**Product:** a rigid camping water jug with a carrying handle, a wide filling neck and a tap.

**Who needs it and why**
- Families and small groups camping without piped water. They fill the jug at a standpipe, carry it to camp and draw from it all day.
- It stands at a table's edge, with the cup held under the tap. Between uses it stands on flat ground.

**Goals and targets**
- Holds at least 12 L: a day's drinking water for four.
- Standing level, leaves no more than 1.5 L that the tap can't draw.
- Water level visible from outside.
- A quarter-litre cup fills in 6 s or less from a full jug.
- One finger opens the tap, with no more than 15 N. It shuts itself after a short pull, and can be left open to fill a pot.
- An adult's hand goes in for cleaning: opening at least 80 mm.
- The outlet stays clean in transport. Small covers stay attached.

**Size and mass**
- At most 290 mm across without the tap, and 450 mm high.
- At most 0.9 kg empty and 18 kg filled.

**Loads and duty**
- One adult lifts it full. The handle bears three times the filled weight.
- The handle gives four fingers room 70 mm wide and 25 mm deep.
- Tight at 0.1 bar, about three times the water's own pressure.
- 15,000 draws over its life.

**Environment and standards**
- Outdoors; cold drinking water only.
- Everything that touches the water meets food-contact rules where it is sold.

**Making**
- 100,000 a year, by a plastics and rubber moulding shop.
- Its moulds have no unscrewing or collapsing cores. Moulds for hollow ware are two plain halves, with no moving base.

The designer's answer:

**What the water asks for**

Four people need 12 L, and 18 kg filled allows about 17 L. I aim at 15 L, which leaves a reserve for a hot day. With about 0.76 kg of jug that is 16 kg, or 157 N, so the handle's load case is 3 × 157 = 470 N. A full jug has about 0.3 m of water over the tap, or 3 kPa; the tightness case is 10 kPa.

**A round body with its handle inside the circle**

A square jug packs better. For 15 L it could be 220 mm wide and 310 mm high. But under a mean 1.5 kPa, a flat 220 mm panel of 1.5 mm polycarbonate bulges by millimetres: bending alone gives 6 mm (0.0138 × 0.0015 × 220⁴ / (2,300 × 1.5³)), of which the stretched sheet holds back perhaps half. A round wall carries the same water in hoop tension, at 0.003 × 130 / 1.5 = 0.26 MPa. So the body is round: 260 mm over its bands and 245 mm between them. The shell holds about 16.4 L below the neck, less 1 L for the handle's recess, so 15.4 L.

A bail over the top would hang the load straight under the hand. It would also need two ears, each pulling 235 N out of a thin wall, and would have to swing clear of the cap. I choose a hollow bar about 30 mm across, blown in one with the shell and set in a recess. Nothing sticks out, and there is no joint to leak. Behind the bar are 32 mm of room, and 78 mm of it is straight between its end blends. The price is an off-centre load, which I return to below.

**A clear shell from two plain mould halves**

The level must show, so the shell is clear polycarbonate, tough and stiff at 1.5 mm. About 0.385 m² × 1.5 mm × 1.2 g/cm³ gives 690 g; the other pieces bring the total to about 760 g.

Extrusion blow moulding makes shell and handle together. The mould parts through neck and handle, and the parison must be wide enough to span the bar. The recess has 4° of draft.

A flat floor would sag and rock. A deep push-up would need a moving base, which the shop lacks. The floor therefore rises only 10 mm, at 12.5°, gentle enough for the hot floor to flex and ride off the mould. Round it lies a flat standing ring, 127 to 212 mm across. The pinch seam crosses the ring in a groove 0.5 mm deep.

**How low the tap can sit**

Each millimetre of tap height strands another 52 mL. The spout reaches 28.6 mm below the shank's axis. With the axis at 31 mm the spout clears the ground by 2.4 mm, or by about 1 mm with the dust plug in, and the valve seat, the highest sill on the water's way, is at 27 mm. About 1.2 L stays behind.

**A valve that shuts itself and can stay open**

A rotary plug cock is simpler, but it stays where it is left and its seal slides at every draw. I use a spring-closed seat with an 8 mm bore. A silicone cup covers the stem's end; its rim is clamped under the bonnet and its thin wall folds as the stem rises. Nothing slides in a seal, and the spring stays dry.

The spring is 1 mm stainless wire, 11.5 mm outside, with five active coils: 70,000 / (8 × 10.5³ × 5) = 1.5 N/mm. Shortened from 25.5 to 15 mm it gives 16 N. At 10 kPa the water lifts the cup with about 2 N. At the cam's peak the wire sees 8 × 22 × 10.5 / π = 590 MPa before curvature correction, roughly a third of its tensile strength.

The lever's foot is a cam. Upright, it has 0.5 mm of play over the bonnet, so the whole spring force reaches the seat. Pulled forward, it rolls over its toe and rests on its front flat, 8 mm from the pivot instead of 4.2. The lift is 8 − 4.2 − 0.5 = 3.3 mm. With about 3 mm under the nose, the gap round it (π × 8 × 3 = 75 mm²) exceeds the bore's 50 mm². Flow is about 0.5 × 50 mm² × 2.4 m/s = 60 mL/s.

The stem is acetal, which slides well in the polypropylene bonnet; two flats key it there. The lever is ABS.

**Through a thin wall without a leak**

The tap's 16.5 mm shank passes a 17 mm hole in a flat pad. Silicone washers 3 mm thick lie on both sides, squeezed by 20%. The outer one is bevelled toward the hole. A nut inside closes the joint, and seats on the shank's plain part at 30% squeeze.

**Cap, air and dirt**

The neck is 100 mm outside and bored to 90 mm, for a hand to pass. Its top turns inward and is faced to a land 3.7 mm wide. A flat gasket squeezed by 20% on that land would need about 1,090 mm² × 0.3 MPa = 330 N of thrust from the thread, so a hard twist. A leaning lip that bends 0.8 mm needs perhaps 30 N, an estimate still to be tested.

A sealed rigid jug gulps and stops, so the cap has a 4 mm vent. At 60 mL/s the air moves at about 5 m/s and costs under 50 Pa, or 5 mm of water head. The vent's silicone plug is held by its own strap. A soft LDPE dust plug closes the spout, tethered by a ring that turns behind the tap's flange.

**Moulding at 100,000 a year, and threads without unscrewing cores**

Cap, bonnet, tap body, stem, lever, nut and dust cap are injection moulded; cap, bonnet, tap body and nut are polypropylene. The tap body needs three side cores, for chamber, inlet and spout, each drawing straight. Outer threads lie across the parting. Inner threads can't be unscrewed from these moulds, and threads shallow enough to strip would hold poorly, so cap, bonnet and nut are moulded plain and their threads are cut on a lathe. That is three threads to cut for each jug, besides the work on its neck.

Cup, gasket, vent plug and outer washer are pressed in silicone, whose small undercuts strip. The inner washer is die-cut from sheet, and the spring is coiled cold. The jug's neck is faced and bored and its tap hole drilled. Only the lever's pivot is bought: a stainless grooved pin, ISO 8742, 2.5 × 12 mm.

**From valve to finished jug**

1. Push the cup on the stem; add spring and bonnet, then lever and pin.
2. Screw this valve into the tap body until the bonnet seats on its collar.
3. Slip on the dust cap's ring and the outer washer, and pass the shank through the wall.
4. Through the neck, add the inner washer and tighten the nut.
5. Fit gasket and vent plug to the cap, screw it on and test for leaks.

**Check against the brief**

- Capacity: met, 15.4 L against 12 L. Left behind: met, about 1.2 L against 1.5 L.
- Visible level: met, through the clear shell.
- Standing on flat ground: to be tested with the dust plug in, since scatter in the blown floor may use up its 1 mm. If so, the tap must move up; the water left behind allows 5 mm.
- Size: met without the bail, 260 mm across against 290 mm, and 404 mm high over the vent plug against 450 mm.
- Mass: filled, met, about 16 kg against 18 kg. Empty, to be weighed: 0.76 kg, and up to 0.86 kg with the bail called for below, against 0.9 kg.
- Neck: met, 90 mm against 80 mm. Finger room: met, 32 mm deep behind 78 mm of straight bar, against 25 and 70 mm.
- Cup in 6 s: to be tested; about 4 s by the sum above.
- Lever force: to be tested. Without friction it starts at 16 × 6.5 / 30 = 3.5 N. With friction I estimate 7 to 10 N, and 14 N if the toe runs rough.
- Stays open: met, on the foot's front flat at 90°. Shuts itself after a short pull: to be tested; from about 45° to 68° friction may hold the lever part open. If it does, the lever needs a slicker plastic than ABS.
- Handle at 470 N: to be tested; I estimate 20 MPa at most, against about 60.
- One adult lifts it full: missed; by the bar alone it is too much for the wrist, as set out below.
- Tight at 0.1 bar, and 15,000 draws: to be tested.
- Attached covers: met, by the dust plug's ring and the vent plug's strap. Clean outlet in transport: to be tested, since the dust plug holds by friction alone.
- Food contact: to be tested for each grade. Polycarbonate is made with bisphenol A, which some markets restrict; those need another clear resin.
- Outdoors: not shown. Sunlight embrittles these plastics, so UV-stabilised grades have to be chosen.
- 100,000 a year: not shown. The lathe work comes to 300,000 threads and 100,000 necks; its machine time has to be worked out.

One weak spot I can't accept: held upright by the bar alone, a full jug puts 157 N × 0.11 m = 17 N m on the wrist, and whoever lifts it without a second hand under the heel may drop 16 kg on a foot. Before release it must also get a folding bail, hung from the neck instead of from ears in the wall, proved at 470 N and adding 100 g at most, which leaves about 40 g for scatter in the blown shell. Three things have to be worked out: how its collar gets past the neck's bead, which stands out 2.4 mm, and then holds under it with 235 N at each pivot; whether the blown neck, 1.5 mm thick, bears that; and how the bail swings clear of the cap. Upright, with 25 mm for the fingers over the vent plug, it has 450 − 404 − 25 = 21 mm left for its own bar. The model doesn't have this bail yet.

Other weak spots stay open. A sideways push of about 50 N on the lever's tip yields the stem, which must get thicker. On uneven ground the spout may touch first; the brief asks only for flat ground. A shut jug that warms up bulges its floor, and stands on the ring's inner edge until it is vented; its pressure, and how firmly it then stands, must be worked out.

design.py (build123d, millimetres) builds the pieces and their assembly, and ends with product, the parts list, where each made piece names the folder of its shop programs. Its other words: bodies: what moves as one, the first standing still; joins: how the copies of a body hold; joints: a tree, each at 0 in the pose drawn; after: joints that move first; holds_by: the pair that keeps a setting, or hand, or load; flexible: thin and springy; stops: copies that meet at the end of a range; followers: pushed along until they touch; springs: their two ends; order: each copy with the way it comes from, and how far; show: about six seconds of the product at work; comes_out: pulls right out; bends: pressed aside as the other moves; edge: stands at a table's edge; limbs: a latch, tab or flap that bends as part of its piece; carries: the load of its use; yearly: how many are made in a year; spec: the ratings, loads, sizes and flows of such a product; lead: screwed in along its way.

FILE: design.py
"""Camping water jug, 15 L, with a vented screw cap and a spring-closed lever tap."""
from collections import namedtuple
from math import cos, radians, sin, tan

from build123d import *


DRAFT = 1
SQUEEZE = 0.8  # fitted thickness of a seal over its free thickness
BASE = (Align.CENTER, Align.CENTER, Align.MIN)

# Right-hand threads: radii of the male root and crest and of the female crest and root, pitch, male crest width, end play,
# and the lean of a flank
# The male ones are moulded. The female ones are cut in the moulded blanks, in place of an unscrewing core
Thread = namedtuple("Thread", "root crest tip bore pitch flat play flank")
NECK = Thread(50, 51.8, 50.4, 52.2, 6, 1.2, 1.2, 30)
CHAMBER = Thread(11.2, 12.2, 11.3, 12.35, 2, 0.7, 0.2, 10)
SHANK = Thread(7.25, 8.25, 7.35, 8.4, 2.5, 0.6, 0.4, 30)  # 16.5 across, as on water cooler taps

# Jug
WALL = 1.5
BAND_R, WALL_R, RIM_Z = 130, 122.5, 394.8
MOUTH_R, FACING = 45, 0.3  # the neck's top turns inward, and is faced and bored to a flat land
# The floor is pushed up to a dome inside a flat standing ring; its slope is gentle, so that it rides off the mould while hot
DOME_R, DOME_H, CROWN_R, HEEL_R = 60, 10, 15, 24
SEAM_R, SEAM_H = 25, 0.5  # the pinch seam crosses the ring in a groove, clear of the ground
SHOULDER = [(113, 332, 20), (NECK.root, 358, 3)]
OUTLINE = [  # radius, height, blend
    (CROWN_R, DOME_H, 120), (DOME_R, 0, 30), (BAND_R, 0, HEEL_R), (BAND_R, 48, 14), (WALL_R, 57, 4),  # dome, standing ring, heel
    (WALL_R, 73, 4), (BAND_R, 81, 10), (BAND_R, 108, 14), (WALL_R, 117, 4),  # lower band
    (WALL_R, 269, 4), (BAND_R, 278, 10), (BAND_R, 308, 18), (118.5, 317, 3), *SHOULDER,  # upper band
    (NECK.root, 369.5, 1), (52.4, 372.5, 2.5), (NECK.root, 375.5, 1),  # bead under the cap
    (NECK.root, RIM_Z + FACING, 2.5), (MOUTH_R - 1.5, RIM_Z + FACING, 1)]
BELT_Z, BELT_H, BELT_END, BELT_BLEND = 207, 44, -41, 11  # the band that stops short of the handle
RECESS_X, RECESS_Z, RECESS_H, RECESS_R, RECESS_DRAFT = -61, 194.5, 98, 16, 4
GRIP_X, GRIP_R = -108.5, 15.5
CREST_BLEND, GRIP_BLEND, RECESS_BLEND, ROOT_BLEND = 60, 10, 6, 3
# The mould is etched on the bands and on two raised lands, round the shoulder and the grip; the grain isn't drawn
ETCH, ETCH_RADII, ETCH_GRIP = 0.2, (85, 103), 78
NECK_THREAD_Z, NECK_TURNS = 380, 1.75
TAP_Z = 31
PAD_Y, PAD_D, TAP_HOLE = -130.3, 27, 17  # flat pad and hole behind the tap

# Cap, from the underside of its top
CAP_R, CAP_H, CAP_T, CAP_RIBS = 54.2, 23, 2, 12
GASKET_RI, GASKET_RO, GASKET_T, GASKET_H = 46, 50, 1.6, 4  # base, and height over its lip
LIP_R, LIP_TIP, LIP_ROOT, LIP_LEAN = 47.4, 0.7, 1.5, 1.1
CAP_STOP = 2.9  # the rib inside the gasket meets the neck's land before the lip is pressed flat
CAP_Z = RIM_Z + SQUEEZE * GASKET_H
CAP_GROOVE = (NECK, NECK_THREAD_Z - CAP_Z - NECK.pitch, NECK_TURNS + 1.25)  # thread, start, turns
VENT_X, FLAP_D, FLAP_T, FLAP_Z, ANCHOR_X, ANCHOR_R, ANCHOR_TOP = 32, 19, 1.5, 3, 15, 4.5, 6.3
VENT_D, ANCHOR_D, ANCHOR_HEAD_R, ANCHOR_TAIL, TAIL_R = 4, 5, 3.25, 13, 2

# Tap, from where the axes of chamber and shank cross; the shank points to +y
BODY_W, BODY_TOP, COLLAR_R, COLLAR_Z, BELLY_Z, BELLY_W, BELLY_D = 25, 16, 13.4, 6.5, -8, 22.5, 20
BORE_R, FLOOR_R, FLOOR_Z, SEAT_Z, SEAT_R, INLET_R = 9.5, 8.4, -6, -4, 4, 5.5
CHAMBER_THREAD_Z, CHAMBER_TURNS = 9.4, 2.5
SPOUT_W, SPOUT_D, SPOUT_END, MOUTH_Z, MOUTH_SLANT = 21, 12.5, -29, -25, 30
SPOUT_Y, OUTLET_W, OUTLET_D = -1.5, 17, 9  # upright behind its slanted mouth, so that its core draws straight down
MOUTH = Plane((0, SPOUT_Y, MOUTH_Z)).rotated((-MOUTH_SLANT, 0, 0))
BARREL_R, FLANGE_Y, FLANGE_R, FLANGE_T = 7.6, 15.2, 12.5, 1.8
SHOULDER_R, SHOULDER_L = 11, 1.2  # as long as the dust cap's ring is thick: the outer washer seals on it and pinches the ring
WASHER_R, WASHER_BORE, WASHER_T, BEVEL = 12.5, 16, 3, 0.2
WASHER_SET = (1 - SQUEEZE) * WASHER_T / 2  # how far each face is pressed in
WASHER_Y = FLANGE_Y + FLANGE_T + SHOULDER_L
WALL_Y = WASHER_Y + SQUEEZE * WASHER_T
NUT_Y = WALL_Y + WALL + SQUEEZE * WASHER_T
NUT_AF, NUT_H, NUT_FLANGE_R, NUT_FLANGE_T = 22, 12, 13.5, 2
NUT_STOP = 0.6  # so much further on, at 30% squeeze, the nut seats on the shank's plain part
SHANK_THREAD_Y, SHANK_TURNS, SHANK_END = 25.5, 4.5, 39
NUT_GROOVE = (SHANK, SHANK_THREAD_Y - NUT_Y - SHANK.pitch, 6)
TAP_Y = PAD_Y - WALL_Y

# Valve
CUP_RIM_T, CUP_WALL, NOSE_R, NOSE_SET, KNEE_R = 2, 0.7, 5.75, 0.3, 8.4
KNOB_R, KNOB_Z, WAIST_R, WAIST_Z, PLATE_Z, SPRING_Z = 3, -2, 1.8, 0.5, 2, 4
STEM_R, STEM_W, EYE_TOP, GUIDE_PLAY = 3.5, 5.2, 3.5, 0.1  # its two flats key the stem in the bonnet
PIN_D, PIN_L, PIN_RIDGE = 2.5, 12, 0.05  # ISO 8742: the ridges on its middle third bite in the stem's eye
SPRING_WIRE, SPRING_OD, SPRING_COILS, SPRING_FREE, SPRING_TOP = 1, 11.5, 5, 25.5, 19  # 16 N on the seat
BONNET_R, BONNET_Z, BONNET_TOP, BONNET_RIBS, BOSS_R, BOSS_TOP = 14.1, 8.5, 19.5, 32, 9.5, 21.5
BONNET_GROOVE = (CHAMBER, CHAMBER_THREAD_Z - CHAMBER.pitch, CHAMBER_TURNS + 1.15)
CLAMP_Z = BODY_TOP + SQUEEZE * CUP_RIM_T
SPRING_L = SPRING_TOP - SPRING_Z
SPIGOT_R, SPIGOT_Z = SPRING_OD / 2 - SPRING_WIRE - 0.1, SPRING_Z + 1  # centres each end of the spring
GUIDE_Z, LIFT = 17, 4.7  # the stem's collar meets the bonnet's guide, 0.8 above the cam's highest lift

# Lever, from its pivot. Pulled toward -y it rolls over its toe and stays open on its front flat; pushed back it opens while held
HEEL, TOE, TOE_R, FLAT_TOP, LEVER_BACK = 4.2, 8, 1.2, 10.5, 7.5  # the cam
LEVER_PLAY = 0.5  # under the upright lever: more than the tolerances add up to, so that the spring loads the seat
FORK_W, FORK_TOP, SLOT_W, SLOT_TOP = 12.3, 7.5, STEM_W + 0.2, 5
PADDLE_W, PADDLE_TOP, PADDLE_T, PADDLE_RIM = 23, 30, 2, 2.5
PIN_HOLE = PIN_D + 0.2  # the fork turns on the pin's plain ends
PIVOT_Z = BOSS_TOP + LEVER_PLAY + HEEL
LEVER_RANGE = [-29.5, 99.5]  # from the jug's lower band to the edge of the bonnet's boss

# Dust cap, from the middle of its ring; the strap bends forward, arches down to the lid, and sweeps to one side
RING_R, STRAP_T, STRAP_W, STRAP_SWEEP, STRAP_HANG = 15, SHOULDER_L, 5.5, 14.5, 42
BEND_X, BEND_R, BEND, ARCH_R, ARCH = 15.5, 4.5, 90, 100, 34  # moulded with this set, which keeps the open lid off the ground
LID_L, LID_W, LID_TAPER, LID_CORNER, PLUG_H = 28, 14, 4.5, 3.2, 4
TAB_X, TAB_L, TAB_W, TAB_NECK, TAB_RIB_PITCH = LID_L + 5.5, 8, 6, 3.6, 2
PLUG_W, PLUG_D, PLUG_GRIP = OUTLET_W + 0.45, OUTLET_D + 0.25, 3  # tight all round in the outlet's parallel end
TETHER_RANGE = [-32, 62.5]  # the ring turns until the strap meets the spout or the bonnet


def turned(*points, axis=Axis.Z):
    """A solid of revolution through points (radius, place along the axis); a third number rounds that corner."""
    with BuildPart() as solid:
        with BuildSketch(Plane.XZ if axis == Axis.Z else Plane.XY) as profile:
            Polygon(*[p[:2] for p in points], align=None)
            for corner in [p for p in points if len(p) == 3]:
                fillet(profile.vertices().sort_by_distance(corner[:2])[0], corner[2])
        revolve(axis=axis)
    return solid.part


def coil(thread, z, turns, foot, crest, flat):
    """A trapezoid wound about Z, starting at +X at height z."""
    half = flat / 2 + (crest - foot) * tan(radians(thread.flank))
    with BuildPart() as wound:
        with BuildSketch(Plane.XZ):
            Polygon((foot, -half), (crest, -flat / 2), (crest, flat / 2), (foot, half), align=None)
        sweep(path=Helix(thread.pitch, thread.pitch * turns, crest), is_frenet=True)
    return Pos(0, 0, z) * wound.part


def ridge(thread, z, turns):
    return coil(thread, z, turns, thread.root - 0.3, thread.crest, thread.flat)


def groove_sizes(thread):
    """The width of a female thread's root, and how far above the male ridge it lies when their flanks bear."""
    return thread.flat + thread.play - 2 * (thread.bore - thread.crest) * tan(radians(thread.flank)), thread.play / 2 - 0.02


def groove(thread, z, turns):
    width, above = groove_sizes(thread)
    return coil(thread, z + above, turns, thread.tip - 0.1, thread.bore, width)


def on_cylinder(edges, radius, x=0):
    """Those edges that lie on an upright cylinder about (x, 0), without its seam."""
    middles = [(edge, edge @ 0.5) for edge in edges]
    return [edge for edge, p in middles if abs(Vector(p.X - x, p.Y).length - radius) < 0.01
            and not (edge.geom_type == GeomType.LINE and abs(p.Y) < 0.01)]


def jug_form(top, inset=0):
    """The jug as a solid, inset from its outer face, with its neck run on to top."""
    with BuildPart() as recess:
        with BuildSketch(Plane.XZ), Locations((RECESS_X + inset, RECESS_Z)):
            RectangleRounded(WALL_R, RECESS_H + 2 * inset, RECESS_R + inset, align=(Align.MAX, Align.CENTER))
        extrude(amount=BAND_R, taper=-RECESS_DRAFT)
        mirror(about=Plane.XZ)
        fillet(recess.edges().filter_by_position(Axis.Y, -0.01, 0.01), CREST_BLEND - inset)
        with Locations((GRIP_X, 0, RECESS_Z)):
            Cylinder(GRIP_R - inset, 2 * RECESS_H, mode=Mode.SUBTRACT)
        fillet(on_cylinder(recess.edges(Select.LAST), GRIP_R - inset, GRIP_X), GRIP_BLEND + inset)
    with BuildPart() as belt:
        with BuildSketch(Plane.XZ), Locations((BELT_END + inset, BELT_Z)):
            RectangleRounded(2 * BAND_R, BELT_H - 2 * inset, BELT_BLEND + 1 - inset, align=(Align.MIN, Align.CENTER))
        extrude(amount=2 * BAND_R, both=True)
        Cylinder(BAND_R - inset, RIM_Z, align=BASE, mode=Mode.INTERSECT)
        fillet(on_cylinder(belt.edges(), BAND_R - inset), BELT_BLEND - inset)
    with BuildPart() as form:
        with BuildSketch(Plane.XZ):
            with BuildLine():
                FilletPolyline((-10, DOME_H), *[p[:2] for p in OUTLINE], (OUTLINE[-1][0], top + inset), radius=[p[2] for p in OUTLINE])
                Polyline((OUTLINE[-1][0], top + inset), (-10, top + inset), (-10, DOME_H))
            make_face()
            if inset:
                offset(amount=-inset)
            split(bisect_by=Plane.YZ)
        revolve(axis=Axis.Z)
        add(recess.part, mode=Mode.SUBTRACT)
        fillet(on_cylinder(form.edges(Select.LAST), WALL_R - inset), RECESS_BLEND - inset)
        add(belt.part)
        fillet(on_cylinder(form.edges(Select.LAST), WALL_R - inset), ROOT_BLEND + inset)
        with BuildSketch(Plane.XZ.offset(-PAD_Y - inset)), Locations((0, TAP_Z)):
            Circle((PAD_D - inset) / 2)
        extrude(amount=-8, taper=-40)
        with BuildSketch(Plane.YZ), Locations((0, SEAM_H - SEAM_R)):
            Circle(SEAM_R + inset)
        extrude(amount=BAND_R, both=True, mode=Mode.SUBTRACT)
    return form.part


def grip_land(x, radius):
    """The etched length of the grip, on an upright cylinder about (x, 0)."""
    half, foot, face = ETCH_GRIP / 2, radius - ETCH, radius + ETCH
    return Pos(x, 0, RECESS_Z) * turned((0, -half), (foot, -half), (face, 2 - half), (face, half - 2), (foot, half), (0, half))


def shoulder_land():
    (r0, z0, _), (r1, z1, _) = SHOULDER
    inner, outer = ETCH_RADII
    corners = (inner - 1, -ETCH), (inner, ETCH), (outer, ETCH), (outer + 1, -ETCH)
    return turned(*[(r, z0 + (z1 - z0) * (r0 - r) / (r0 - r1) + up) for r, up in corners])


def jug_outside(top):
    with BuildPart() as form:
        add(jug_form(top))
        add([grip_land(GRIP_X, GRIP_R) & grip_land(0, WALL_R), shoulder_land()])
        add(ridge(NECK, NECK_THREAD_Z, NECK_TURNS), rotation=(0, 0, 90))
    return form.part


def make_jug():
    hollow = NECK._replace(root=NECK.root - WALL, crest=NECK.root - WALL + 0.35, flat=0.5)  # the wall follows the thread
    with BuildPart() as jug:
        add(jug_outside(RIM_Z + 5))
        add(jug_form(RIM_Z + 6, WALL), mode=Mode.SUBTRACT)
        add(ridge(hollow, NECK_THREAD_Z, NECK_TURNS), rotation=(0, 0, 90), mode=Mode.SUBTRACT)
        split(bisect_by=Plane.XY.offset(RIM_Z), keep=Keep.BOTTOM)
        with Locations((0, 0, RIM_Z)):
            Hole(MOUTH_R, 2 * WALL)
        with BuildSketch(Plane.XZ.offset(-PAD_Y)), Locations((0, TAP_Z)):
            Circle(TAP_HOLE / 2)
        extrude(amount=-2 * WALL, mode=Mode.SUBTRACT)
    return jug.part


def cap_blank():
    edge = CAP_T - CAP_H
    seat, bead = GASKET_RO + 0.2, GASKET_RO - 0.35  # the gasket snaps behind a bead, round a rib
    with BuildPart() as cap:
        with BuildSketch(Plane.XY.offset(edge)):
            Circle(CAP_R)
        extrude(amount=CAP_H, taper=DRAFT)
        fillet(cap.edges().sort_by(Axis.Z)[-1], 4)
        with PolarLocations(CAP_R - 1.5, CAP_RIBS):  # grip ribs
            add(turned((0, edge), (2.3, edge), (1.9, -4), (0.6, -2.2), (0, -2.2)))
        add(turned((0, 0), (seat, 0, 0.4), (seat + 0.05, -GASKET_T), (bead, -GASKET_T - 0.4), (bead + 0.05, -GASKET_T - 0.7),
                   (NECK.tip, -GASKET_T - 1.4), (NECK.tip + 0.15, edge + 1.5), (NECK.bore + 0.1, edge), (0, edge)), mode=Mode.SUBTRACT)
        add(turned((GASKET_RI - 1.3, 0), (GASKET_RI, 0), (GASKET_RI, -CAP_STOP), (GASKET_RI - 1, -CAP_STOP)))
        with Locations((VENT_X, 0, CAP_T)):
            Hole(VENT_D / 2)
        with Locations((ANCHOR_X, 0, CAP_T)):
            CounterSinkHole(ANCHOR_D / 2, ANCHOR_D / 2 + 0.5)
    return cap.part


def make_cap():
    with BuildPart() as cap:
        add(cap_blank())
        add(groove(*CAP_GROOVE), rotation=(0, 0, 90), mode=Mode.SUBTRACT)
    return cap.part


def make_cap_gasket():
    """40 Shore A. Its lip leans inward: it bends under a hand's torque, and the water presses it on the neck's land."""
    bore, root = GASKET_RI - 0.2, LIP_R + LIP_LEAN
    return turned((bore, 0), (GASKET_RO, 0), (GASKET_RO, -GASKET_T, 0.3), (root + LIP_ROOT / 2, -GASKET_T, 0.5),
                  (LIP_R + LIP_TIP / 2, -GASKET_H), (LIP_R - LIP_TIP / 2, -GASKET_H), (root - LIP_ROOT / 2, -GASKET_T, 0.5), (bore, -GASKET_T, 0.3))


def make_vent_plug():
    stalk, bung = ANCHOR_D / 2 + 0.2, VENT_D / 2 + 0.25
    with BuildPart() as plug:
        with Locations((ANCHOR_X, 0)):  # knob; its mushroom head is pulled through the cap's top by the tail
            add(turned((0, -ANCHOR_TAIL), (TAIL_R - 0.4, -ANCHOR_TAIL, 0.8), (TAIL_R, -5), (ANCHOR_HEAD_R, -1.5), (ANCHOR_HEAD_R, 0), (stalk, 0),
                       (stalk, CAP_T), (ANCHOR_R, CAP_T), (ANCHOR_R - 0.2, ANCHOR_TOP, 1.5), (0, ANCHOR_TOP)))
        with BuildSketch(Plane.XY.offset(FLAP_Z)):
            with Locations((VENT_X, 0)):
                Circle(FLAP_D / 2)
            with Locations((ANCHOR_X, 0)):
                Rectangle(VENT_X - ANCHOR_X, 5, align=(Align.MIN, Align.CENTER))
        extrude(amount=FLAP_T)
        with Locations((VENT_X, 0)):  # bung, under a collar that leaves room for a fingernail
            add(turned((0, -1.2), (bung - 0.7, -1.2), (bung, 0), (bung, CAP_T), (4, CAP_T), (4.5, FLAP_Z), (0, FLAP_Z)))
    return plug.part


def oblong(width, depth, radius):
    """A rounded oblong whose front and back are drafted from the parting at x = 0."""
    side = depth / 2 - width / 2 * tan(radians(DRAFT))
    with BuildSketch() as section:
        Polygon((0, -depth / 2), (width / 2, -side), (width / 2, side), (0, depth / 2), (-width / 2, side), (-width / 2, -side), align=None)
        fillet([v for v in section.vertices() if abs(v.X) > 1], radius)
    return section.sketch


def chamber_room():
    """The valve chamber with its raised seat."""
    return turned((0, BELLY_Z), (SEAT_R - 0.05, BELLY_Z), (SEAT_R, SEAT_Z - 0.2), (SEAT_R + 0.2, SEAT_Z), (SEAT_R + 1, SEAT_Z),
                  (SEAT_R + 1.6, FLOOR_Z, 0.5), (FLOOR_R, FLOOR_Z, 0.5), (BORE_R, BODY_TOP), (0, BODY_TOP))


def inlet_room():
    return turned((0, 6), (INLET_R - 0.35, 6), (INLET_R, SHANK_END), (0, SHANK_END), axis=Axis.Y)


def mouth_outline(plane, up, width, depth, radius=2.5):
    """A section of the outlet or its plug, parallel to the plane of the mouth, so far up the upright bore."""
    slant = radians(MOUTH_SLANT)
    with BuildSketch(plane.offset(up * cos(slant))) as outline, Locations((0, -up * sin(slant))):
        RectangleRounded(width, depth / cos(slant), radius)
    return outline.sketch


def spout_room():
    with BuildPart() as room:
        with BuildSketch(Plane.XY.offset(BELLY_Z)) as top, Locations((0, SPOUT_Y)):
            RectangleRounded(OUTLET_W - 0.5, OUTLET_D - 0.5, 2.2)
        loft([top.sketch, *[mouth_outline(MOUTH, up, OUTLET_W, OUTLET_D) for up in (PLUG_GRIP, -1)]], ruled=True)
    return room.part


def tap_outside():
    flange_back = FLANGE_Y + FLANGE_T
    with BuildPart() as body:
        with BuildSketch(Plane.XY.offset(COLLAR_Z)):
            add(oblong(BODY_W, BODY_W, BODY_W / 2 - 1))
        with BuildSketch(Plane.XY.offset(BELLY_Z)):
            add(oblong(BELLY_W, BELLY_D, 7))
        loft()
        with BuildSketch(Plane.XY.offset(BELLY_Z)), Locations((0, SPOUT_Y)):
            add(oblong(BELLY_W, BELLY_D + 2 * SPOUT_Y, 7))
        with BuildSketch(Plane.XY.offset(SPOUT_END)), Locations((0, SPOUT_Y)):
            add(oblong(SPOUT_W, SPOUT_D, 3.5))
        loft()
        split(bisect_by=MOUTH)
        add(turned((0, COLLAR_Z), (BODY_W / 2, COLLAR_Z), (COLLAR_R, COLLAR_Z + 1), (COLLAR_R, BONNET_Z - 0.05), (CHAMBER.root, BONNET_Z + 0.06),
                   (CHAMBER.root, BODY_TOP), (0, BODY_TOP)))  # the bonnet seats on this collar
        add(ridge(CHAMBER, CHAMBER_THREAD_Z, CHAMBER_TURNS))
        add(turned((0, 0), (BARREL_R, 0), (BARREL_R, FLANGE_Y - 0.3, 1), (FLANGE_R, FLANGE_Y, 0.5), (FLANGE_R, flange_back - 0.1),
                   (SHOULDER_R, flange_back), (SHOULDER_R, WASHER_Y - 0.1), (SHANK.crest, WASHER_Y + 0.1, 0.4),
                   (SHANK.crest, NUT_Y - NUT_STOP), (SHANK.root, NUT_Y - NUT_STOP + 1), (SHANK.root, SHANK_END - 0.5),
                   (SHANK.root - 0.5, SHANK_END), (0, SHANK_END), axis=Axis.Y))
        add(ridge(SHANK, SHANK_THREAD_Y, SHANK_TURNS), rotation=(-90, 0, 0))
    return body.part


def make_tap_body():
    with BuildPart() as body:
        add(tap_outside())
        add([chamber_room(), inlet_room(), spout_room()], mode=Mode.SUBTRACT)
    return body.part


def make_seat_cup():
    """Nose, folding wall and clamped rim in one."""
    nose, rim, rim_r, top_r = SEAT_Z - NOSE_SET, BODY_TOP + CUP_RIM_T, CHAMBER.root - 0.2, BORE_R - 0.3
    return turned((0, nose), (NOSE_R - 0.5, nose), (NOSE_R, nose + 0.5), (NOSE_R, PLATE_Z - 1), (KNEE_R, PLATE_Z + 1),
                  (top_r, BODY_TOP), (rim_r, BODY_TOP), (rim_r, rim), (top_r - CUP_WALL, rim), (KNEE_R - CUP_WALL, PLATE_Z + 1.4),
                  (NOSE_R, PLATE_Z), (WAIST_R + 0.5, PLATE_Z), (WAIST_R, PLATE_Z - 0.5), (WAIST_R, WAIST_Z),
                  (KNOB_R - 0.1, WAIST_Z), (KNOB_R - 0.1, KNOB_Z), (0, KNOB_Z))

def make_stem():
    plate_r = KNEE_R - CUP_WALL - 0.1  # it backs the cup's knee, which guides the stem's lower end in the chamber
    with BuildPart() as stem:
        with Locations((0, 0, SPRING_Z)):
            Cylinder(STEM_R, PIVOT_Z + EYE_TOP - SPRING_Z, align=BASE)
        fillet(stem.edges().sort_by(Axis.Z)[-1], 2)
        Box(STEM_W, 4 * STEM_R, 2 * PIVOT_Z, align=BASE, mode=Mode.INTERSECT)
        add(turned((0, KNOB_Z), (WAIST_R - 0.2, KNOB_Z), (KNOB_R, KNOB_Z + 1.7), (KNOB_R, WAIST_Z), (WAIST_R, WAIST_Z), (WAIST_R, PLATE_Z),
                   (NOSE_R, PLATE_Z), (plate_r, PLATE_Z + 1.4), (plate_r, SPRING_Z),
                   (SPIGOT_R, SPRING_Z), (SPIGOT_R - 0.2, SPIGOT_Z), (0, SPIGOT_Z)))
        with Locations((0, 0, GUIDE_Z - LIFT)):  # collar
            Cylinder(SPIGOT_R - 0.4, 2, align=(Align.CENTER, Align.CENTER, Align.MAX))
        with BuildSketch(Plane.YZ):
            with Locations((0, PIVOT_Z)):
                Circle(PIN_D / 2)
            with Locations((0, (SPIGOT_Z + GUIDE_Z - LIFT) / 2 + 0.5)):  # cored out below the guide
                SlotOverall(GUIDE_Z - LIFT - SPIGOT_Z, 2, rotation=90)
        extrude(amount=STEM_W, both=True, mode=Mode.SUBTRACT)
    return stem.part


def make_spring():
    with BuildPart() as spring:
        with BuildSketch():
            Circle(SPRING_OD / 2)
            Circle(SPRING_OD / 2 - SPRING_WIRE, mode=Mode.SUBTRACT)
        extrude(amount=SPRING_L)
    return spring.part


def bonnet_blank():
    lip = BONNET_Z + 1.2
    with BuildPart() as bonnet:
        add(turned((CHAMBER.bore + 0.05, BONNET_Z), (BONNET_R + 0.55, BONNET_Z), (BONNET_R + 0.5, lip), (BONNET_R, lip),
                   (BONNET_R - 0.15, BONNET_TOP, 1), (BOSS_R + 0.5, BONNET_TOP, 0.5), (BOSS_R, BOSS_TOP, 0.8), (0, BOSS_TOP),
                   (0, GUIDE_Z), (SPIGOT_R - 0.15, GUIDE_Z), (SPIGOT_R, SPRING_TOP, 0.2), (BOSS_R - 2, SPRING_TOP, 0.5),
                   (BOSS_R - 1.5, CLAMP_Z), (CHAMBER.tip, CLAMP_Z), (CHAMBER.tip + 0.08, BONNET_Z + 0.7)))
        with Locations((0, 0, lip)), PolarLocations(BONNET_R - 0.4, BONNET_RIBS, start_angle=180 / BONNET_RIBS):
            Cone(0.8, 0.65, BONNET_TOP - lip - 1.2, align=BASE)
        with BuildSketch(Plane.XY.offset(BOSS_TOP)):  # guide
            Circle(STEM_R + GUIDE_PLAY)
            Rectangle(STEM_W + 2 * GUIDE_PLAY, 4 * STEM_R, mode=Mode.INTERSECT)
        extrude(amount=GUIDE_Z - BOSS_TOP, taper=-0.5, mode=Mode.SUBTRACT)
    return bonnet.part


def make_bonnet():
    """Its thread is timed to the guide's flats: seated on the body's collar, it holds the lever facing forward."""
    with BuildPart() as bonnet:
        add(bonnet_blank())
        add(groove(*BONNET_GROOVE), mode=Mode.SUBTRACT)
    return bonnet.part


def make_lever():
    back = Plane.XZ.offset(-LEVER_BACK)
    fork, paddle, depth = FORK_W / 2, PADDLE_W / 2, LEVER_BACK + TOE
    with BuildPart() as lever:
        with BuildSketch(back) as outline:
            with BuildLine():
                Polyline((-paddle, PADDLE_TOP - 1.5), (-fork, FORK_TOP), (-fork, -HEEL), (fork, -HEEL), (fork, FORK_TOP), (paddle, PADDLE_TOP - 1.5))
                ThreePointArc((paddle, PADDLE_TOP - 1.5), (0, PADDLE_TOP), (-paddle, PADDLE_TOP - 1.5))
            make_face()
            fillet(outline.vertices().group_by(Axis.Y)[-1], 2.5)
        extrude(amount=depth, taper=DRAFT)
        fillet(lever.faces().sort_by(Axis.Z)[0].edges().filter_by(Axis.X), TOE_R)  # toe and heel
        with BuildSketch(Plane.YZ):  # the paddle tapers from the flat to its tip
            Polygon((-TOE, FLAT_TOP), (LEVER_BACK - 3.5, PADDLE_TOP + 1), (-TOE, PADDLE_TOP + 1), align=None)
        extrude(amount=paddle, both=True, mode=Mode.SUBTRACT)
        slope = lever.faces().filter_by(lambda face: face.normal_at().Y < -0.5).sort_by(Axis.Z)[-1]
        fillet(slope.edges().sort_by(Axis.Z)[1:], 0.8)
        with BuildSketch(back.offset(PADDLE_T)) as dish:
            Polygon((PADDLE_RIM - fork, FORK_TOP), (fork - PADDLE_RIM, FORK_TOP),
                    (paddle - PADDLE_RIM - 0.5, PADDLE_TOP - 3), (0.5 + PADDLE_RIM - paddle, PADDLE_TOP - 3), align=None)
            fillet(dish.vertices(), 1)
        extrude(amount=depth, taper=-DRAFT, mode=Mode.SUBTRACT)
        with BuildSketch(back), Locations((0, SLOT_TOP)):  # clears the stem over the whole range
            RectangleRounded(SLOT_W, 3 * HEEL, 0.6, align=(Align.CENTER, Align.MAX))
        extrude(amount=depth + 1, taper=-0.6, mode=Mode.SUBTRACT)
        with BuildSketch(Plane.YZ):
            Circle(PIN_HOLE / 2)
        extrude(amount=FORK_W, both=True, mode=Mode.SUBTRACT)
    return lever.part


def make_pin():
    with BuildPart() as pin:
        Cylinder(PIN_D / 2, PIN_L, align=BASE)
        chamfer(pin.edges().filter_by(GeomType.CIRCLE), 0.3)
        with Locations((0, 0, PIN_L / 2)), PolarLocations(PIN_D / 2 + PIN_RIDGE - 0.5, 3, start_angle=60):
            Cylinder(0.5, PIN_L / 3)
    return pin.part


def make_outer_washer():
    """Its bevel faces the hole in the wall."""
    return turned((WASHER_BORE / 2, 0), (WASHER_R, 0), (WASHER_R, WASHER_T - BEVEL), (WASHER_BORE / 2, WASHER_T + BEVEL))


def make_inner_washer():
    with BuildPart() as washer:
        with BuildSketch():
            Circle(WASHER_R)
            Circle(WASHER_BORE / 2, mode=Mode.SUBTRACT)
        extrude(amount=WASHER_T)
    return washer.part


def nut_blank():
    with BuildPart() as nut:
        Cylinder(NUT_FLANGE_R, NUT_FLANGE_T, align=BASE)
        with BuildSketch():
            RegularPolygon(NUT_AF / 2, 6, major_radius=False)
        extrude(amount=NUT_H, taper=DRAFT)
        fillet(nut.edges().filter_by(GeomType.LINE).filter_by_position(Axis.Z, NUT_FLANGE_T - 0.1, NUT_FLANGE_T + 0.1), 0.5)
        lead = SHANK.crest - SHANK.tip
        add(turned((0, 0), (SHANK.crest, 0), (SHANK.tip + 0.05, lead), (SHANK.tip, NUT_H / 2), (SHANK.tip + 0.05, NUT_H - lead),
                   (SHANK.crest, NUT_H), (0, NUT_H)), mode=Mode.SUBTRACT)
    return nut.part


def make_back_nut():
    with BuildPart() as nut:
        add(nut_blank())
        add(groove(*NUT_GROOVE), mode=Mode.SUBTRACT)
    return nut.part


def strap_back(past=1):
    """The back of ring and strap, seen from the side, and run on past both ends."""
    with BuildLine() as back:
        ring = Line((-RING_R - past, 0), (BEND_X, 0))
        bend = JernArc(ring @ 1, ring % 1, BEND_R, BEND)
        arch = JernArc(bend @ 1, bend % 1, ARCH_R, -ARCH)
        PolarLine(arch @ 1, past, BEND - ARCH)
    return back.wire()


def lid_plane():
    """The back of the lid, from where the strap ends."""
    root = strap_back().vertices().sort_by(Axis.Y)[-2]
    return Plane(Pos(root.X, -STRAP_SWEEP, root.Y) * Rot(0, ARCH - BEND, 0))


def ring_and_strap():
    ring = lid_plane().to_local_coords(Vector())
    with BuildPart() as tether:
        with BuildSketch(Plane.XZ):
            with BuildLine():
                add(strap_back())
                offset(amount=STRAP_T, side=Side.LEFT)
            make_face()
        extrude(amount=2 * RING_R, both=True)
        with BuildSketch(lid_plane()):
            with BuildLine():
                TangentArc((0, 0), (ring.X, ring.Y), tangent=(-1, 0))
            trace(line_width=STRAP_W)
        extrude(amount=ARCH_R, both=True, mode=Mode.INTERSECT)
        Cylinder(RING_R, STRAP_T, align=BASE)
        Cylinder(SHOULDER_R + 0.1, STRAP_T, align=BASE, mode=Mode.SUBTRACT)
    return tether.part


def make_dust_cap():
    """The lid's edges and its hollow plug lean as the outlet does behind its slanted mouth; the plug ends in a lead-in."""
    back, slant = lid_plane(), radians(MOUTH_SLANT)
    lean = back.z_dir - back.y_dir * tan(slant)
    front = Pos(lean * STRAP_T) * back.location
    seat = Plane(front * Pos(LID_L / 2 - 0.5, 0))
    side = [(0, LID_W / 2), (LID_L - LID_TAPER, LID_W / 2), (LID_L, TAB_NECK / 2), (TAB_X, TAB_NECK / 2)]
    with BuildPart() as cap:
        add(ring_and_strap())
        with BuildSketch(back) as lid:
            Polygon(*[(x, -y) for x, y in side], *reversed(side), align=None)
            fillet(lid.vertices().filter_by_position(Axis.X, 0, LID_L), LID_CORNER)
            with Locations((TAB_X, 0)):
                Ellipse(TAB_L / 2, TAB_W / 2)
        extrude(amount=STRAP_T / cos(slant), dir=lean.normalized())
        loft([mouth_outline(seat, up, PLUG_W - less, PLUG_D - less) for up, less in ((0, 0), (PLUG_GRIP, 0.08), (PLUG_H, 1.2))], ruled=True)
        loft([mouth_outline(seat, up, PLUG_W - less, PLUG_D - less, 1.3) for up, less in ((0, 2.8), (PLUG_H, 2.6))], mode=Mode.SUBTRACT)
        with BuildSketch(front * Pos(TAB_X, 0)), GridLocations(TAB_RIB_PITCH, 0, 3, 1):  # grip ribs
            SlotOverall(TAB_W - 1.6, 1, rotation=90)
        extrude(amount=0.4, dir=lean.normalized())
    return cap.part


if __name__ == "__main__":
    top, tap = Pos(0, 0, CAP_Z), Pos(0, TAP_Y, TAP_Z)
    shank = tap * Rot(-90, 0, 0)
    assembly = Compound(children=[
        Location() * make_jug(),  # Jug-1
        top * make_cap(),  # Cap-1
        top * make_cap_gasket(),  # Cap gasket-1
        top * make_vent_plug(),  # Vent plug-1
        tap * make_tap_body(),  # Tap body-1
        tap * make_seat_cup(),  # Seat cup-1
        tap * make_stem(),  # Stem-1
        tap * Pos(0, 0, SPRING_Z) * make_spring(),  # Spring-1
        tap * make_bonnet(),  # Bonnet-1
        tap * Pos(0, 0, PIVOT_Z) * make_lever(),  # Lever-1
        tap * Pos(-PIN_L / 2, 0, PIVOT_Z) * Rot(0, 90, 0) * make_pin(),  # Pivot pin-1
        tap * Pos(0, WASHER_Y) * Rot(90, 0, 180 + STRAP_HANG) * make_dust_cap(),  # Dust cap-1
        shank * Pos(0, 0, WASHER_Y - WASHER_SET) * make_outer_washer(),  # Outer washer-1
        shank * Pos(0, 0, WALL_Y + WALL - WASHER_SET) * make_inner_washer(),  # Inner washer-1
        shank * Pos(0, 0, NUT_Y) * make_back_nut(),  # Back nut-1
    ])

BLUE, WHITE = "#0a94f0 plastic", "#f2f3f5 plastic"  # the white pieces are translucent
X, Y, Z = [1, 0, 0], [0, 1, 0], [0, 0, 1]
TAP_AT = [0, TAP_Y, TAP_Z]
product = {
    "name": "Water jug with lever tap",
    "yearly": 100000,
    "pieces": {
        "Jug": {"folder": "jug", "material": "PC", "finish": "clear"},  # food grade, for cold water
        "Cap": {"folder": "cap", "material": "PP", "finish": WHITE},
        "Cap gasket": {"folder": "cap_gasket", "material": "silicone", "finish": WHITE},
        "Vent plug": {"folder": "vent_plug", "material": "silicone", "finish": WHITE},
        "Tap body": {"folder": "tap_body", "material": "PP", "finish": WHITE},
        "Seat cup": {"folder": "seat_cup", "material": "silicone", "finish": WHITE},
        "Stem": {"folder": "stem", "material": "acetal (POM)", "finish": BLUE},
        "Spring": {"folder": "spring", "material": "stainless steel 304", "finish": "stainless steel"},  # hard-drawn spring wire, stress-relieved
        "Bonnet": {"folder": "bonnet", "material": "PP", "finish": BLUE},
        "Lever": {"folder": "lever", "material": "ABS", "finish": BLUE},
        "Pivot pin": {"bought": "grooved pin ISO 8742 2.5x12, stainless A2", "material": "stainless steel 304", "finish": "stainless steel"},
        "Dust cap": {"folder": "dust_cap", "material": "LDPE", "finish": BLUE, "flexible": True},
        "Outer washer": {"folder": "outer_washer", "material": "silicone", "finish": WHITE},
        "Inner washer": {"folder": "inner_washer", "material": "silicone", "finish": WHITE},
        "Back nut": {"folder": "back_nut", "material": "PP", "finish": WHITE}},
    # The seat cup goes with the plunger, but only its nose lifts: its rim stays clamped and its wall folds
    "bodies": {"frame": ["Jug-1"], "cap": ["Cap-1", "Cap gasket-1"], "plug": ["Vent plug-1"], "nut": ["Back nut-1"],
               "tether": ["Dust cap-1"], "bonnet": ["Bonnet-1"], "plunger": ["Stem-1", "Seat cup-1", "Pivot pin-1"], "lever": ["Lever-1"]},
    "bends": [["Seat cup-1", "Bonnet-1"]],
    "joins": [["Cap gasket-1", "Cap-1", "snap"], ["Seat cup-1", "Stem-1", "snap"], ["Pivot pin-1", "Stem-1", "press"]],
    "joints": [
        {"name": "cap", "type": "screw", "on": "frame", "moves": "cap", "at": [0, 0, CAP_Z], "axis": Z, "pitch": NECK.pitch,
         "range": [0, 900], "comes_out": True, "holds_by": ["Cap gasket-1", "Jug-1"]},
        # Once lifted, the vent plug is swung aside on its barbed anchor, so that it can't spring back into its hole
        {"name": "swing", "type": "hinge", "on": "cap", "moves": "plug", "at": [ANCHOR_X, 0, CAP_Z + CAP_T / 2], "axis": Z,
         "after": {"vent": 45}, "holds_by": ["Vent plug-1", "Cap-1"]},
        {"name": "nut", "type": "screw", "on": "frame", "moves": "nut", "at": TAP_AT, "axis": Y, "pitch": SHANK.pitch,
         "range": [0, 2160], "comes_out": True, "holds_by": ["Back nut-1", "Inner washer-1"]},
        # Only the ring's turning is given: the strap also curls and twists, to bring the plug into the spout
        {"name": "tether", "type": "hinge", "on": "frame", "moves": "tether", "at": [0, TAP_Y + WASHER_Y - STRAP_T / 2, TAP_Z], "axis": Y,
         "range": TETHER_RANGE, "holds_by": ["Dust cap-1", "Outer washer-1"]},
        {"name": "bonnet", "type": "screw", "on": "frame", "moves": "bonnet", "at": TAP_AT, "axis": Z, "pitch": CHAMBER.pitch,
         "range": [0, 1440], "comes_out": True, "holds_by": ["Bonnet-1", "Seat cup-1"]},
        {"name": "lift", "type": "slide", "on": "bonnet", "moves": "plunger", "at": TAP_AT, "axis": Z, "range": [0, LIFT]},
        {"name": "lever", "type": "hinge", "on": "plunger", "moves": "lever", "at": [0, TAP_Y, TAP_Z + PIVOT_Z], "axis": X, "range": LEVER_RANGE}],
    # The cam only lifts: round the upright lever there is play, and the seat stops the plunger
    "followers": [{"joint": "lift", "between": ["Lever-1", "Bonnet-1"], "toward": -1}],
    "stops": [{"joint": "tether", "at": TETHER_RANGE[0], "between": ["Dust cap-1", "Tap body-1"]},
              {"joint": "tether", "at": TETHER_RANGE[1], "between": ["Dust cap-1", "Bonnet-1"]},
              {"joint": "lever", "at": LEVER_RANGE[0], "between": ["Lever-1", "Jug-1"]},
              {"joint": "lever", "at": LEVER_RANGE[1], "between": ["Lever-1", "Bonnet-1"]}],  # sprung overtravel; it rests open at 90
    "limbs": [{"name": "vent", "of": "Vent plug-1", "box": [[ANCHOR_X + 6, -FLAP_D, -2], [VENT_X + FLAP_D, FLAP_D, 7]],
               "at": [ANCHOR_X + 6, 0, CAP_Z + FLAP_Z + FLAP_T / 2], "axis": [0, -1, 0], "range": [0, 90]}],
    "springs": [{"copy": "Spring-1", "from": ["plunger", [0, TAP_Y, TAP_Z + SPRING_Z]], "to": ["bonnet", [0, TAP_Y, TAP_Z + SPRING_TOP]]}],
    "order": [
        {"put": ["Jug-1"]},
        {"group": "valve", "steps": [
            {"put": ["Stem-1"]},
            {"put": ["Seat cup-1"], "from": [0, 0, -1], "travel": 25},
            {"put": ["Spring-1"], "from": Z, "travel": 30},
            {"put": ["Bonnet-1"], "from": Z, "travel": 22},
            {"put": ["Lever-1"], "from": Z, "travel": 10},
            {"put": ["Pivot pin-1"], "from": X, "travel": 15}]},
        {"group": "tap", "steps": [
            {"put": ["Tap body-1"]},
            {"put": ["@valve"], "from": Z, "travel": 22, "lead": CHAMBER.pitch, "at": TAP_AT},
            {"put": ["Dust cap-1"], "from": Y, "travel": 30},
            {"put": ["Outer washer-1"], "from": Y, "travel": 25}]},
        {"put": ["@tap"], "from": [0, -1, 0], "travel": 25},
        {"put": ["Inner washer-1"], "path": [[0, -PAD_Y, 0], [0, 0, RIM_Z]]},
        {"put": ["Back nut-1"], "path": [[0, 15, 0], [0, 110, 0], [0, 0, RIM_Z]], "lead": SHANK.pitch, "at": TAP_AT},
        {"group": "lid", "steps": [{"put": ["Cap-1"]}, {"put": ["Cap gasket-1"], "from": [0, 0, -1], "travel": 25},
                                   {"put": ["Vent plug-1"], "from": Z, "travel": 10}]},
        {"put": ["@lid"], "from": Z, "travel": 24, "lead": NECK.pitch, "at": [0, 0, CAP_Z]}],
    "show": [{"move": {"vent": 45}, "seconds": 0.5}, {"move": {"swing": 120}, "seconds": 0.5},
             {"move": {"lever": 90}, "seconds": 1.2}, {"move": {"lever": 0}, "seconds": 0.8},
             {"move": {"lever": -25}, "seconds": 0.4}, {"move": {"lever": 0}, "seconds": 0.3},
             {"move": {"swing": 0}, "seconds": 0.4}, {"move": {"vent": 0}, "seconds": 0.4},
             {"move": {"cap": 900}, "seconds": 1.2}, {"move": {"cap": 0}, "seconds": 1.2}],
    "edge": [0, -1, BAND_R - 5],  # in use, the tap and the open dust cap stand out over the table's edge
    "carries": [{"on": ["Jug-1"], "newtons": 150}],  # the water
    "spec": {
        "size": [2 * BAND_R, None, None], "grams": 760,
        "work": [{"drive": "lever", "by": "finger", "out": "lift", "travel": TOE - HEEL - LEVER_PLAY}],
        "loads": [{"on": "Jug-1", "newtons": 470, "way": Z, "at": [GRIP_X, 0, RECESS_Z]},  # three times the filled weight
                  {"in": "Tap body-1", "bar": 0.1}],  # three times the water's head
        # The passage is proved at the same 0.1 bar; it works at 0.03
        "flows": [{"of": "water", "bar": 0.1, "in": [0, TAP_Y + SHANK_END - 2, TAP_Z], "out": [0, TAP_Y + SPOUT_Y, TAP_Z + MOUTH_Z + 4],
                   "open": {"lever": 90}, "shut": {"lever": 0}, "bore": 7}]},
}
